**Hand-over after the visit to the cabinet builder**

The customer builds liquid-cooled radar and converter cabinets. Fitters swap cooling modules by hand, with gloves on and electronics below. He needs the hose half of a bayonet quick coupling: a plug that shuts itself when parted. Volume is 5,000 a year.

**It must fit**
- Our own-pattern socket, already in the cabinets. The body is 33.8 mm across, with two opposite 4.5 mm pins reaching a 38 mm circle. Its flush front face stands 9.1 mm ahead of the pin centres.
- The socket's seal takes a 23 mm nose. The socket is fully open with the nose 12 mm in, and accepts 19 mm.
- In the socket's middle is a fixed rod. Its head plugs a 14 mm bore for the first 5 mm of entry. The socket's spring pushes back with up to 50 N.
- The hose has a 16 mm bore, an M27 x 1.5 nut and a 74 degree flared seat. The nut must be wire-locked.

**Targets**
- 20 bar working pressure, coupled or parted; walls good for 60 bar.
- 30 l/min of glycol and water, losing no more than 0.2 bar in the plug.
- No more than 0.2 ml spilt at each parting.
- Coupled without tools, in under a quarter turn, without twisting the hose. Push no more than 130 N. The line is let down to 0 bar first but stays full.
- It must not shake loose.
- At most 45 mm across, 100 mm long and 120 g.
- -40 to +85 °C, 96 hours of salt spray, 500 couplings.
- Works cost about €30.

**Who makes it**
A small turning and milling shop. Its mill has a dividing head but no driven rotary axis. There is €5,000 for tooling.

# The design

**What the socket and the pressure ask for**

Coupled at 20 bar, the line pushes on the 23 mm nose: 2 MPa x 415 mm² = 831 N. With both valve springs, I size the lock for 950 N, or 475 N a pin. Parted, the valve's 14 mm bore sees 2 MPa x 154 mm² = 308 N.

Each bar left in the line adds about 42 N to the hand's push, so letting the line down is a condition of use.

**Only the sleeve turns**

If the whole plug turned, the hose would twist with it. So a separate locking sleeve turns on a body that stays still. The sleeve passes over the socket and carries two slots for the pins.

The sleeve's bore is 34 mm and its outside 39 mm. Grip ears 4 mm high would reach 47 mm, over the limit, so the grip is a rolled knurl.

Stainless steel would suit the salt, but the aluminium pieces weigh about 95 g and would come to about 280 g in steel. All four turned pieces are therefore 6061-T6. The sleeve is anodised and the other three are hard anodised.

**A slot that pushes, draws and drops**

Each slot has three stretches:
- The first runs about 24° off the axis. The fitter simply pushes, and the sleeve turns itself through most of the valve travel.
- The second is a slow ramp, about 23° off the circumference, which draws the halves together by twisting.
- The last is an axial pocket at 65°. The pin passes the crest with the nose about 16 mm in, and the springs push it back to 12 mm.

A plain ramp held by friction would be simpler, but could shake loose. Here the pocket walls stop the sleeve both ways, and pressure holds the pins in deeper.

A continuous helical slot needs a driven rotary axis. I use straight-walled stretches instead, each cut at one setting of the dividing head: three settings a slot, six in all. The slot is 5.5 mm wide, which gives the 4.5 mm pin 0.5 mm a side. The price is a wall slightly askew to the pin on the first two stretches.

The pins bear on 2 mm of wall: 475 N / (4.5 x 2) = 53 MPa.

**A valve face that leaves no cup**

A valve set 3 mm back in a 14 mm bore would hold 0.46 ml, over twice the permitted spill. So the poppet's flat face lies flush with the nose and meets the socket's flat rod.

An O-ring in the poppet's head seals in the 14 mm bore. The groove leaves 1.5 mm for a 1.8 mm cord, which is about 15% squeeze once the ring is stretched. Behind it, a metal cone stops the poppet, so the ring only has to seal.

The ring leaves its bore within the first 5 mm of travel, while the socket's rod still plugs it. No jet crosses the ring then, and a plain groove will do.

**Room for 30 l/min**

At 12 mm of lift the poppet's 15.25 mm shoulder stands in a 19.5 mm chamber. The ring of flow round it is 116 mm², the smallest area behind the seat. The coolant then passes between four wings, through windows into the poppet's hollow skirt, and down the middle of the spring. Spring and tail throat are both 12.5 mm inside, or 123 mm².

The spring sits 17.5 mm deep in the skirt. Standing behind the skirt, it would make the plug about 107 mm long.

**Spring and hand force**

The spring is 1.5 mm stainless 304 wire, 15.5 mm outside, with 12.5 active coils. Its rate is 70,000 x 1.5⁴ / (8 x 14³ x 12.5) = 1.29 N/mm. Fitted at 47 mm from 69 mm free, it gives 28 N shut, estimated at twice the ring's drag.

The pins reach the slots' ends at 18.4 mm of lift, where it gives 52 N. A spring twice as stiff with the same preload would give 76 N there and, with the socket's 50 N, leave only about 4 N for seal drag.

**A body that opens once**

The poppet's shoulder can't pass the 14 mm seat or the 12.5 mm throat, so the body must come apart between them. A valve housing screws into a tail shell with an M22 x 1 thread.

The same joint holds the sleeve. Its rear lip is 8.5 mm long and lies in an 8.8 mm gap between the housing's flange and the tail's collar. A retaining clip would add a piece and a groove to pay for out of €30, so I leave it out. The flange tightens against the end of the tail's spigot, so torque doesn't squeeze the lip.

A second O-ring, round the housing's rear pilot, seals ahead of the thread as the coolant would reach it.

**Making 5,000 a year**

Die-casting would use up the tooling money, and seats and threads would still need cutting. The four aluminium pieces are turned from bar.
- **Sleeve:** turn, knurl, bore, mill the slots, tumble, anodise. Both bores are cut in one chucking.
- **Housing and tail:** turn, mill the hexagons, hard anodise. Threads need reliefs and room for the coat. The tail's lock-wire hole is drilled across a hexagon corner.
- **Poppet:** turn, mill the windows from two opposite sides, hard anodise. The windows need round corners.
- **Spring:** coil, grind the ends, passivate.

Only the O-rings are bought: 10.6 x 1.8 and 20 x 1.8 mm, in EPDM, which suits glycol and water.

**Assembly from the mouth**

1. Fold the large ring into the tail shell.
2. Slide the greased sleeve onto the spigot.
3. Put the small ring on the poppet, slide the poppet into the housing from behind, and add the spring.
4. Pass the housing through the sleeve's mouth and screw it home with thread locker, to 15 N m.

The housing has a 24 mm hexagon for a box spanner. The spanner is 32 mm outside and passes inside the 34 mm bore. The tail is held by its 27 mm hexagon.

**Check against the brief**

- **Socket and hose fit:** met at nominal sizes. The nose is 23 mm, the seat 14 mm, and the tail M27 x 1.5 with a 37° cone a side and a 16 mm bore. A 1.2 mm hole takes the lock wire. The pockets hold the nose just 12 mm in, and the sleeve clears the socket by 0.1 mm a side, so both need limits on size before release.
- **20 bar:** 53 MPa at the pins, against the alloy's yield of 240 MPa. Bending of the slotted sleeve beside the pockets isn't shown and must be worked out before release. Tightness to be tested.
- **60 bar walls:** met. Clear of the hose seat, the thinnest wall with pressure on one side only is the housing's 1 mm pilot, just ahead of its O-ring: 6 x 18 / (2 x 1) = 54 MPa. The seat's 0.5 mm tip sees at most 6 x 16 / (2 x 0.5) = 96 MPa. Both are under 240 MPa.
- **30 l/min at 0.2 bar:** estimated at 0.13 bar, to be tested.
- **Spill:** to be tested.
- **Turn and hose twist:** met, 65° of the 90° allowed, with a still body.
- **Gloves:** not shown. The twisting torque must be worked out, and the 9.4 mm knurl tried with gloves on.
- **Push:** the springs take 102 N at the slots' ends. Seal drag has the other 28 N; to be tested.
- **Shaking loose:** the pockets block rotation; vibration to be tested.
- **Size and mass:** met, at 39 mm across, 89 mm long and 105 g, against 45 mm, 100 mm and 120 g.
- **Temperature, salt spray, 500 couplings:** to be tested.
- **€30:** not costed. Bar stock, dividing-head slots, stock rings and no retaining clip serve it. The shop has yet to price it, the tooling against €5,000, and the hours for 5,000 a year.

These weak spots stay open:
- At 30 l/min the coolant runs at 4.3 m/s round the poppet, through a gap 2.1 mm wide. The loop needs a filter; the customer must say whether it has one.
- The sleeve's lip runs on greased anodised faces, so wear there must be measured over the 500 couplings.
- Aluminium rules out bare copper in the loop, which the customer has still to confirm.

design.py (build123d, millimetres) builds the pieces and their assembly, and ends with product, the parts list, where each made piece names the folder of its shop programs. Its other words: bodies: what moves as one, the first standing still; joins: how the copies of a body hold; joints: a tree, each at 0 in the pose drawn; stops: copies that meet at the end of a range; springs: their two ends; order: each copy with the way it comes from, and how far; show: about six seconds of the product at work; stands: false if it is held, hung or bolted down; mounted: what a wall, door or bench holds; yearly: how many are made in a year; spec: the ratings, loads, sizes and flows of such a product; tools: tool points with their payload.

FILE: design.py
"""Bayonet self-sealing coolant plug, size 12. Each turned piece lies along x, with its front face at x = 0."""
from math import radians, sin, sqrt, tan

from build123d import *


EDGE = 0.3  # edge break
LEAD_ANGLE, SEAT_ANGLE, STOP_ANGLE = 20, 15, 60  # lead-ins for rings, outside and in the seat; the poppet's stop cone

# Locking sleeve
SLEEVE_D, SLEEVE_L, SLEEVE_BORE = 39, 53.5, 34
MOUTH_D, MOUTH_L = 35, 2
WAIST_D, WAIST_X, WAIST_STEP = 38, 28.7, 0.5
KNURL_X, TAPER_X, TAPER_END = 35.8, 45.2, 52.5
KNURL_TEETH, KNURL_PITCH, KNURL_DEPTH, KNURL_GAP = 90, 1.36, 0.25, 0.2  # rolled diamonds at 45 degrees; pitch and gap along the axis
KNURL_ROWS, KNURL_FIRST, KNURL_ROOT = 14, 36.15, SLEEVE_D - 2 * KNURL_DEPTH
LIP_BORE, LIP_X = 26, 45
END_PLAY = 0.15  # at each side of the lip

# Bayonet, the maker's own: two slots, given as (x, degrees round the sleeve)
SLOTS, SLOT_W, SLOT_BLEND, SLOT_FLOOR, SLOT_TIP = 2, 5.5, 5, 13, 1.6  # the cut ends SLOT_FLOOR from the axis
LOCK_TURN = 65
ENTRY, KNEE, FOOT, CREST = (2.5, 0), (18.7, 21.5), (19.4, 27), (24.3, 61)
POCKET = [(24.8, LOCK_TURN), (19.4, LOCK_TURN)]
ENTRY_AIM, RAMP_AIM = (21.5, 43), (11, 17)  # where each of these two stretches heads as it blends into the other
# Each stretch has parallel walls, cut at one index of the dividing head in place of a rotary axis
STRETCHES = {"entry": (13, [(-SLOT_W, 0), ENTRY, KNEE, ENTRY_AIM]), "ramp": (44, [CREST, FOOT, RAMP_AIM]), "pocket": (LOCK_TURN, POCKET)}

# Valve housing; its nose has the maker's own size
NOSE_D, NOSE_LEAD = 23, 1
DRIVE_X, DRIVE_AF, DRIVE_D = 23, 24, 27  # hexagon (ISO 272) for a box spanner, 32 outside, that passes between nose and sleeve
FLANGE_X, FLANGE_END, FLANGE_D = 26.5, 29, 33.5  # the sleeve's lip turns on its greased rear face
JOINT_D, JOINT_PITCH, JOINT_END = 22, 1, 39  # M22 x 1, 6H/6g after coating
RELIEF_D, RELIEF_W = 20.5, 2.5
PILOT_D, PILOT_LEAD, HOUSING_L = 20, 1.5, 47.5  # the lead-in starts inside the body ring's bore
SEAT_D, SEAT_L, SEAT_LEAD = 14, 3.5, 1.4
STOP_X = SEAT_L + SEAT_LEAD
CHAMBER_D, CHAMBER_END, GUIDE_D, GUIDE_X = 19.5, 20, 18, 24

# Poppet
PLAY = 0.15  # on running diameters, about half of it left after coating
HEAD_D, HEAD_EDGE, SKIRT_D = SEAT_D - PLAY, 0.2, GUIDE_D - PLAY
# The ring leaves and enters the seat in still coolant, while the socket's valve head plugs the bore
GROOVE_X, GROOVE_W, GROOVE_D = 1, 2.5, 11
SHOULDER_D, SHOULDER_END, STEM_D, STEM_X = 15.25, 6, 6.5, 11.5
WING_X, WING_W, WINDOW_R = 12, 2, 2.2  # four wings guide it and join head and skirt
WEB_END, RECESS_D = 15, 12.5  # the windows between the wings open into this bore
SKIRT_X, STEP_X, POPPET_L = 19, 20.5, 38  # the spring sits on a whole ring behind the windows
OPEN, OVER_CREST, STROKE = 12, 16, 19  # lift with the pins in their pockets, on the crests, and at the rear stop, past the slots' ends

# Tail shell; its end is a 74 degree flared-tube nipple (HB 4-3 type), M27 x 1.5, 6g after coating
TAIL_X, TAIL_L = LIP_X - END_PLAY, 44.2
SPIGOT_D, COLLAR_X, COLLAR_D = LIP_BORE - PLAY, SLEEVE_L + END_PLAY - TAIL_X, 30
HEX_AF, HEX_X, HEX_END = 27, 10.5, 19.4
NECK_D, NECK_X, NECK_END = 24.7, 21.6, 25.5
THREAD_D, THREAD_PITCH, THREAD_END = 27, 1.5, 38  # plain, at the major diameter
FLARE_ANGLE, TIP_D, PORT_D = 37, 17, 16
WIRE_D, WIRE_X, WIRE_R = 1.2, 18.4, 13.8
NUT_L, NUT_RELIEF_D, LAND_D = 10, 22.4, 20.2
GLAND_X, GLAND_D = 13.5, 22.9
LAND_END, CLEAR_D = 19, 18.5  # room for the pilot and for the skirt
FLOOR_X = POPPET_L + STROKE - FLANGE_END
THROAT_D, THROAT_L, PORT_L = 12.5, 1, 4

# Spring with ground ends, 28 N shut and 49 N on the crests, and O-rings to GB/T 3452.1
POCKET_D, SPRING_D, SPRING_WIRE, SPRING_COILS = 16, 15.5, 1.5, 12.5
SPRING_L, SPRING_FREE = 47, 69
SPRING_SEAT = STEP_X + SPRING_L - FLANGE_END
CORD, POPPET_RING, BODY_RING = 1.8, 10.6, 20

# Places in the product, from the sleeve's mouth
NOSE_X = TAIL_X - FLANGE_END
SPRING_X = NOSE_X + STEP_X
SLEEVE_ROLL, TAIL_ROLL = 34, 114


def run(d0, d1, angle):
    """Length of a cone between two diameters, at an angle to the axis."""
    return abs(d1 - d0) / 2 / tan(radians(angle))


def rise(length, angle):
    """Change of diameter along a cone."""
    return 2 * length * tan(radians(angle))


# Turned outlines as (x, diameter), from front to rear
SLEEVE_OUT = [(0, SLEEVE_D - 2 * EDGE), (EDGE, SLEEVE_D), (WAIST_X, SLEEVE_D), (WAIST_X + WAIST_STEP, WAIST_D),
              (KNURL_X - WAIST_STEP, WAIST_D), (KNURL_X, SLEEVE_D), (TAPER_X, SLEEVE_D), (TAPER_END, COLLAR_D), (SLEEVE_L, COLLAR_D)]
SLEEVE_IN = [(0, MOUTH_D), (MOUTH_L, SLEEVE_BORE), (LIP_X, SLEEVE_BORE), (LIP_X, LIP_BORE + 2 * EDGE), (LIP_X + EDGE, LIP_BORE),
             (SLEEVE_L - 2 * EDGE, LIP_BORE), (SLEEVE_L, LIP_BORE + 4 * EDGE)]

HOUSING_FRONT = [(0, NOSE_D - rise(NOSE_LEAD, LEAD_ANGLE)), (NOSE_LEAD, NOSE_D), (DRIVE_X, NOSE_D), (DRIVE_X, DRIVE_D - 2 * EDGE),
                 (DRIVE_X + EDGE, DRIVE_D), (FLANGE_X, DRIVE_D), (FLANGE_X, FLANGE_D - 2 * EDGE), (FLANGE_X + EDGE, FLANGE_D)]
HOUSING_REAR = [(FLANGE_END - 2 * EDGE, FLANGE_D), (FLANGE_END, FLANGE_D - 4 * EDGE), (FLANGE_END, RELIEF_D), (FLANGE_END + RELIEF_W, RELIEF_D),
                (FLANGE_END + RELIEF_W + run(RELIEF_D, JOINT_D, 45), JOINT_D), (JOINT_END, JOINT_D), (JOINT_END + run(JOINT_D, PILOT_D, 45), PILOT_D),
                (HOUSING_L - PILOT_LEAD, PILOT_D), (HOUSING_L, PILOT_D - rise(PILOT_LEAD, LEAD_ANGLE))]
STOP_D = SEAT_D + rise(SEAT_LEAD, SEAT_ANGLE)
HOUSING_IN = [(0, SEAT_D), (SEAT_L, SEAT_D), (STOP_X, STOP_D), (STOP_X + run(STOP_D, CHAMBER_D, STOP_ANGLE), CHAMBER_D),
              (CHAMBER_END, CHAMBER_D), (GUIDE_X, GUIDE_D), (HOUSING_L - EDGE, GUIDE_D), (HOUSING_L, GUIDE_D + rise(EDGE, LEAD_ANGLE))]

POPPET_HEAD = [(0, HEAD_D - 2 * HEAD_EDGE), (HEAD_EDGE, HEAD_D), (STOP_X - run(HEAD_D, STOP_D, STOP_ANGLE), HEAD_D),
               (STOP_X + run(STOP_D, SHOULDER_D, STOP_ANGLE), SHOULDER_D), (SHOULDER_END, SHOULDER_D)]
POPPET_WAIST = [(STEM_X, STEM_D), (WING_X, STEM_D)]
POPPET_SKIRT = [(WING_X, SKIRT_D - 2 * EDGE), (WING_X + EDGE, SKIRT_D), (POPPET_L, SKIRT_D)]
POPPET_IN = [(WEB_END, 0), (WEB_END, RECESS_D), (STEP_X, RECESS_D), (STEP_X, POCKET_D), (POPPET_L - EDGE, POCKET_D), (POPPET_L, POCKET_D + 2 * EDGE)]

FLARE_X, THREAD_RUN = TAIL_L - run(NECK_D, TIP_D, FLARE_ANGLE), run(NECK_D, THREAD_D, 45)
TAIL_FRONT = [(0, SPIGOT_D - 2 * EDGE), (EDGE, SPIGOT_D), (COLLAR_X, SPIGOT_D), (COLLAR_X, COLLAR_D)]
TAIL_REAR = [(HEX_END, COLLAR_D), (NECK_X, NECK_D), (NECK_END, NECK_D), (NECK_END + THREAD_RUN, THREAD_D),
             (THREAD_END - THREAD_RUN, THREAD_D), (THREAD_END, NECK_D), (FLARE_X, NECK_D), (TAIL_L, TIP_D)]
TAIL_NUT = [(0, JOINT_D), (NUT_L + RELIEF_W, JOINT_D)]
TAIL_IN = [(NUT_L + RELIEF_W, LAND_D), (LAND_END, LAND_D), (LAND_END + run(LAND_D, CLEAR_D, 45), CLEAR_D), (FLOOR_X, CLEAR_D),
           (FLOOR_X, POCKET_D + 2 * EDGE), (FLOOR_X + EDGE, POCKET_D), (SPRING_SEAT, POCKET_D), (SPRING_SEAT, THROAT_D)]
TAIL_PORT = [(SPRING_SEAT + THROAT_L, THROAT_D), (TAIL_L - PORT_L, PORT_D), (TAIL_L, PORT_D)]


def turned(outside, inside):
    """The solid between two outlines."""
    with BuildPart() as body:
        with BuildSketch():
            Polygon(*[(x, d / 2) for x, d in inside + outside[::-1]], align=None)
        revolve(axis=Axis.X)
    return body.part


def groove(x, width, d0, d1):
    """The room of a square groove between two diameters."""
    return turned([(x, d1), (x + width, d1)], [(x, d0), (x + width, d0)])


def hexagon(x, end, across, over):
    """What is milled off a round of diameter over, to leave a hexagon."""
    with BuildPart() as chips:
        with BuildSketch(Plane.YZ.offset(x)):
            Circle(over)
            RegularPolygon(across / 2, 6, major_radius=False, rotation=30, mode=Mode.SUBTRACT)
        extrude(amount=end - x)
    return chips.part


def slot_plan(index, points):
    """Points of a slot, seen along an index angle."""
    return [Vector(x, SLEEVE_D / 2 * sin(radians(index - angle))) for x, angle in points]


def slot_line(plan):
    with BuildLine(mode=Mode.PRIVATE) as centre:
        FilletPolyline(plan, radius=SLOT_BLEND) if len(plan) > 2 else Line(plan)
    return centre.wire()


def slot_cut(plan):
    """Outline of one stretch. At the knee the wall that bears the pin runs straight on, so that the next stretch meets it without a step."""
    with BuildSketch(mode=Mode.PRIVATE) as cut:
        SlotArc(slot_line(plan), SLOT_W)
        if len(plan) > 2:
            SlotArc(slot_line(plan[:-2] + [2 * plan[-2] - plan[-3]]), SLOT_W, mode=Mode.INTERSECT)
            fillet(cut.vertices().sort_by_distance(plan[0])[-1], SLOT_TIP)
    return cut.face()


def windows():
    """Two flow windows of the poppet, one at each side of a wing."""
    width = SKIRT_D / 2 + WINDOW_R
    with BuildSketch(mode=Mode.PRIVATE) as pair:
        with Locations((WING_X - WINDOW_R, 0)), GridLocations(0, width + WING_W, 1, 2):
            RectangleRounded(SKIRT_X - WING_X + WINDOW_R, width, WINDOW_R, align=(Align.MIN, Align.CENTER))
    return pair.faces()


def knurl():
    """The diamonds of the grip band, in rows that are half a tooth apart."""
    side = (KNURL_PITCH - KNURL_GAP) / sqrt(2)
    with BuildPart() as diamond:
        with BuildSketch(Plane.XY.offset(KNURL_ROOT / 2 - 0.02)):
            Rectangle(side, side, rotation=45)
        extrude(amount=KNURL_DEPTH + 0.02, taper=35)
    return [Location((KNURL_FIRST + row * KNURL_PITCH / 2, 0, 0), ((k + row / 2) * 360 / KNURL_TEETH, 0, 0)) * diamond.part
            for row in range(KNURL_ROWS) for k in range(KNURL_TEETH)]


def make_locking_sleeve():
    diamonds = knurl()
    with BuildPart() as sleeve:
        add(turned(SLEEVE_OUT, SLEEVE_IN))
        for index, points in STRETCHES.values():
            cut = slot_cut(slot_plan(index, points))
            for k in range(SLOTS):
                with BuildSketch(Plane.XY.rotated((index + k * 360 / SLOTS, 0, 0)).offset(SLOT_FLOOR)):
                    add(cut)
                extrude(amount=SLEEVE_D / 2, mode=Mode.SUBTRACT)
        add(groove(KNURL_X - WAIST_STEP, TAPER_END - KNURL_X, KNURL_ROOT, SLEEVE_D + 1), mode=Mode.SUBTRACT)
        add(diamonds, clean=False)
    return sleeve.part


def make_valve_housing():
    with BuildPart() as housing:
        add(turned(HOUSING_FRONT + HOUSING_REAR, HOUSING_IN))
        add(hexagon(DRIVE_X, FLANGE_X, DRIVE_AF, DRIVE_D), mode=Mode.SUBTRACT)
    return housing.part


def make_poppet():
    openings = windows()
    with BuildPart() as poppet:
        add(turned(POPPET_HEAD + POPPET_WAIST + POPPET_SKIRT, [(0, 0)] + POPPET_IN))
        add(groove(GROOVE_X, GROOVE_W, GROOVE_D, SEAT_D), mode=Mode.SUBTRACT)
        for turn in (0, 180):
            with BuildSketch(Plane.XY.rotated((turn, 0, 0)).offset(WING_W / 2)):
                add(openings)
            extrude(amount=SKIRT_D / 2, mode=Mode.SUBTRACT)
    return poppet.part


def make_tail_shell():
    with BuildPart() as tail:
        add(turned(TAIL_FRONT + TAIL_REAR, TAIL_NUT + TAIL_IN + TAIL_PORT))
        add(groove(NUT_L, RELIEF_W, LAND_D, NUT_RELIEF_D), mode=Mode.SUBTRACT)
        add(groove(GLAND_X, GROOVE_W, PILOT_D, GLAND_D), mode=Mode.SUBTRACT)
        add(hexagon(HEX_X, NECK_X, HEX_AF, COLLAR_D), mode=Mode.SUBTRACT)
        with Locations(Plane.XZ * Pos(WIRE_X, WIRE_R)):  # lock-wire hole across one corner
            Cylinder(WIRE_D / 2, COLLAR_D, mode=Mode.SUBTRACT)
    return tail.part


def make_valve_spring():
    with BuildPart() as spring:
        with BuildSketch():
            Circle(SPRING_D / 2)
            Circle(SPRING_D / 2 - SPRING_WIRE, mode=Mode.SUBTRACT)
        extrude(amount=SPRING_L)
    return spring.part


def make_o_ring(bore):
    with BuildPart() as ring:
        Torus((bore + CORD) / 2, CORD / 2)
    return ring.part


def on_axis(x):
    return [x, 0, SLEEVE_D / 2]


def pocket_end(k):
    """Where the socket's pin bears in slot k."""
    turn = Location(on_axis(0), (SLEEVE_ROLL + LOCK_TURN + k * 360 / SLOTS, 0, 0))
    return list((turn * Pos(POCKET[-1][0] - SLOT_W / 2, 0, (SLEEVE_D + SLEEVE_BORE) / 4)).position)


if __name__ == "__main__":
    assembly = Compound(children=[
        Location(on_axis(TAIL_X), (TAIL_ROLL, 0, 0)) * make_tail_shell(),  # Tail shell-1
        Location(on_axis(0), (SLEEVE_ROLL, 0, 0)) * make_locking_sleeve(),  # Locking sleeve-1
        Location(on_axis(NOSE_X)) * make_valve_housing(),  # Valve housing-1
        Location(on_axis(NOSE_X)) * make_poppet(),  # Poppet-1
        Location(on_axis(SPRING_X), (0, 90, 0)) * make_valve_spring(),  # Valve spring-1
        Location(on_axis(NOSE_X + GROOVE_X + GROOVE_W / 2), (0, 90, 0)) * make_o_ring(POPPET_RING),  # Poppet O-ring-1
        Location(on_axis(TAIL_X + GLAND_X + GROOVE_W / 2), (0, 90, 0)) * make_o_ring(BODY_RING),  # Body O-ring-1
    ])

ALLOY, FRONT, REAR = "aluminium 6061-T6", [-1, 0, 0], [1, 0, 0]
product = {
    "name": "Bayonet self-sealing coolant plug, size 12",
    "yearly": 5000,
    "pieces": {
        "Locking sleeve": {"folder": "locking_sleeve", "material": ALLOY, "finish": "#f7b000 anodised aluminium"},
        "Tail shell": {"folder": "tail_shell", "material": ALLOY, "finish": "#8f8a7c hard anodised aluminium",
                       "threads": [{"male": False, "d": JOINT_D, "pitch": JOINT_PITCH, "from": [0, 0, 0], "to": [NUT_L, 0, 0]},
                                   {"male": True, "d": THREAD_D, "pitch": THREAD_PITCH, "from": [NECK_END, 0, 0], "to": [THREAD_END, 0, 0]}]},
        "Valve housing": {"folder": "valve_housing", "material": ALLOY, "finish": "#5c574c hard anodised aluminium",
                          "threads": [{"male": True, "d": JOINT_D, "pitch": JOINT_PITCH, "from": [FLANGE_END + RELIEF_W, 0, 0], "to": [JOINT_END, 0, 0]}]},
        "Poppet": {"folder": "poppet", "material": ALLOY, "finish": "#8f8a7c hard anodised aluminium"},
        "Valve spring": {"folder": "valve_spring", "material": "stainless steel 304", "finish": "stainless steel"},
        "Poppet O-ring": {"bought": f"ORING {POPPET_RING}x{CORD}", "material": "rubber EPDM"},
        "Body O-ring": {"bought": f"ORING {BODY_RING}x{CORD}", "material": "rubber EPDM"},
    },
    "bodies": {"body": ["Tail shell-1", "Valve housing-1", "Body O-ring-1", "Valve spring-1"],
               "sleeve": ["Locking sleeve-1"], "poppet": ["Poppet-1", "Poppet O-ring-1"]},
    "joins": [["Valve housing-1", "Tail shell-1", "glue"]],  # thread locker in the M22 thread, which carries the load
    "joints": [
        {"name": "twist", "type": "hinge", "on": "body", "moves": "sleeve", "at": on_axis(LIP_X), "axis": FRONT},
        # The socket's rod pushes the poppet, which is also free to turn in its bore
        {"name": "valve", "type": "slide", "on": "body", "moves": "poppet", "at": on_axis(NOSE_X), "axis": REAR, "range": [0, STROKE]},
    ],
    "stops": [{"joint": "valve", "at": 0, "between": ["Poppet-1", "Valve housing-1"]},
              {"joint": "valve", "at": STROKE, "between": ["Poppet-1", "Tail shell-1"]}],
    "springs": [{"copy": "Valve spring-1", "from": ["poppet", on_axis(SPRING_X)], "to": ["body", on_axis(SPRING_X + SPRING_L)]}],
    "order": [
        {"put": ["Tail shell-1"]},
        {"put": ["Body O-ring-1"], "from": FRONT, "travel": 20},
        {"put": ["Locking sleeve-1"], "from": FRONT, "travel": 15},
        {"group": "valve", "steps": [
            {"group": "poppet", "steps": [{"put": ["Poppet-1"]}, {"put": ["Poppet O-ring-1"], "from": FRONT, "travel": 6}]},
            {"put": ["Valve housing-1"]},
            {"put": ["@poppet"], "from": REAR, "travel": 50},
            {"put": ["Valve spring-1"], "from": REAR, "travel": 30}]},
        {"put": ["@valve"], "from": FRONT, "travel": 80},  # its last turns are screwed home against the spring, to 15 N m with the box spanner
    ],
    "show": [{"move": {"twist": LOCK_TURN, "valve": OVER_CREST}, "seconds": 2}, {"move": {"valve": OPEN}, "seconds": 0.7},
             {"move": {"valve": OVER_CREST}, "seconds": 1}, {"move": {"twist": 0, "valve": 0}, "seconds": 2}],
    "stands": False,
    "mounted": ["Tail shell-1"],  # by the hose nut
    "spec": {
        "size": [TAIL_X + TAIL_L, SLEEVE_D, SLEEVE_D],
        "grams": 105,
        "mates": [["Tail shell-1", f"M{THREAD_D}x{THREAD_PITCH}"]],
        # It is coupled and parted only with the line let down to 0 bar, though still full: pressure holds the pins in their pockets.
        # It is pushed in 4 mm before it turns, with under 100 N for both valve springs
        "swap": {"pull": REAR, "grip": "Locking sleeve-1", "release": "twist", "tools": False, "bar": 0},
        "loop": {"of": "PG25", "lpm": 33.9, "bar": 20},
        "flows": [{"of": "water", "bar": 20, "in": on_axis(TAIL_X + TAIL_L - 1), "out": on_axis(NOSE_X - 0.5),
                   "open": {"valve": OPEN}, "shut": {"valve": 0}, "bore": 12}],
        "loads": [{"in": "Valve housing-1", "bar": 20}, {"in": "Tail shell-1", "bar": 20},
                  # Line pressure on the nose and both valve springs, shared by the two pockets
                  *[{"on": "Locking sleeve-1", "newtons": 950 / SLOTS, "way": FRONT, "at": pocket_end(k)} for k in range(SLOTS)]],
    },
}
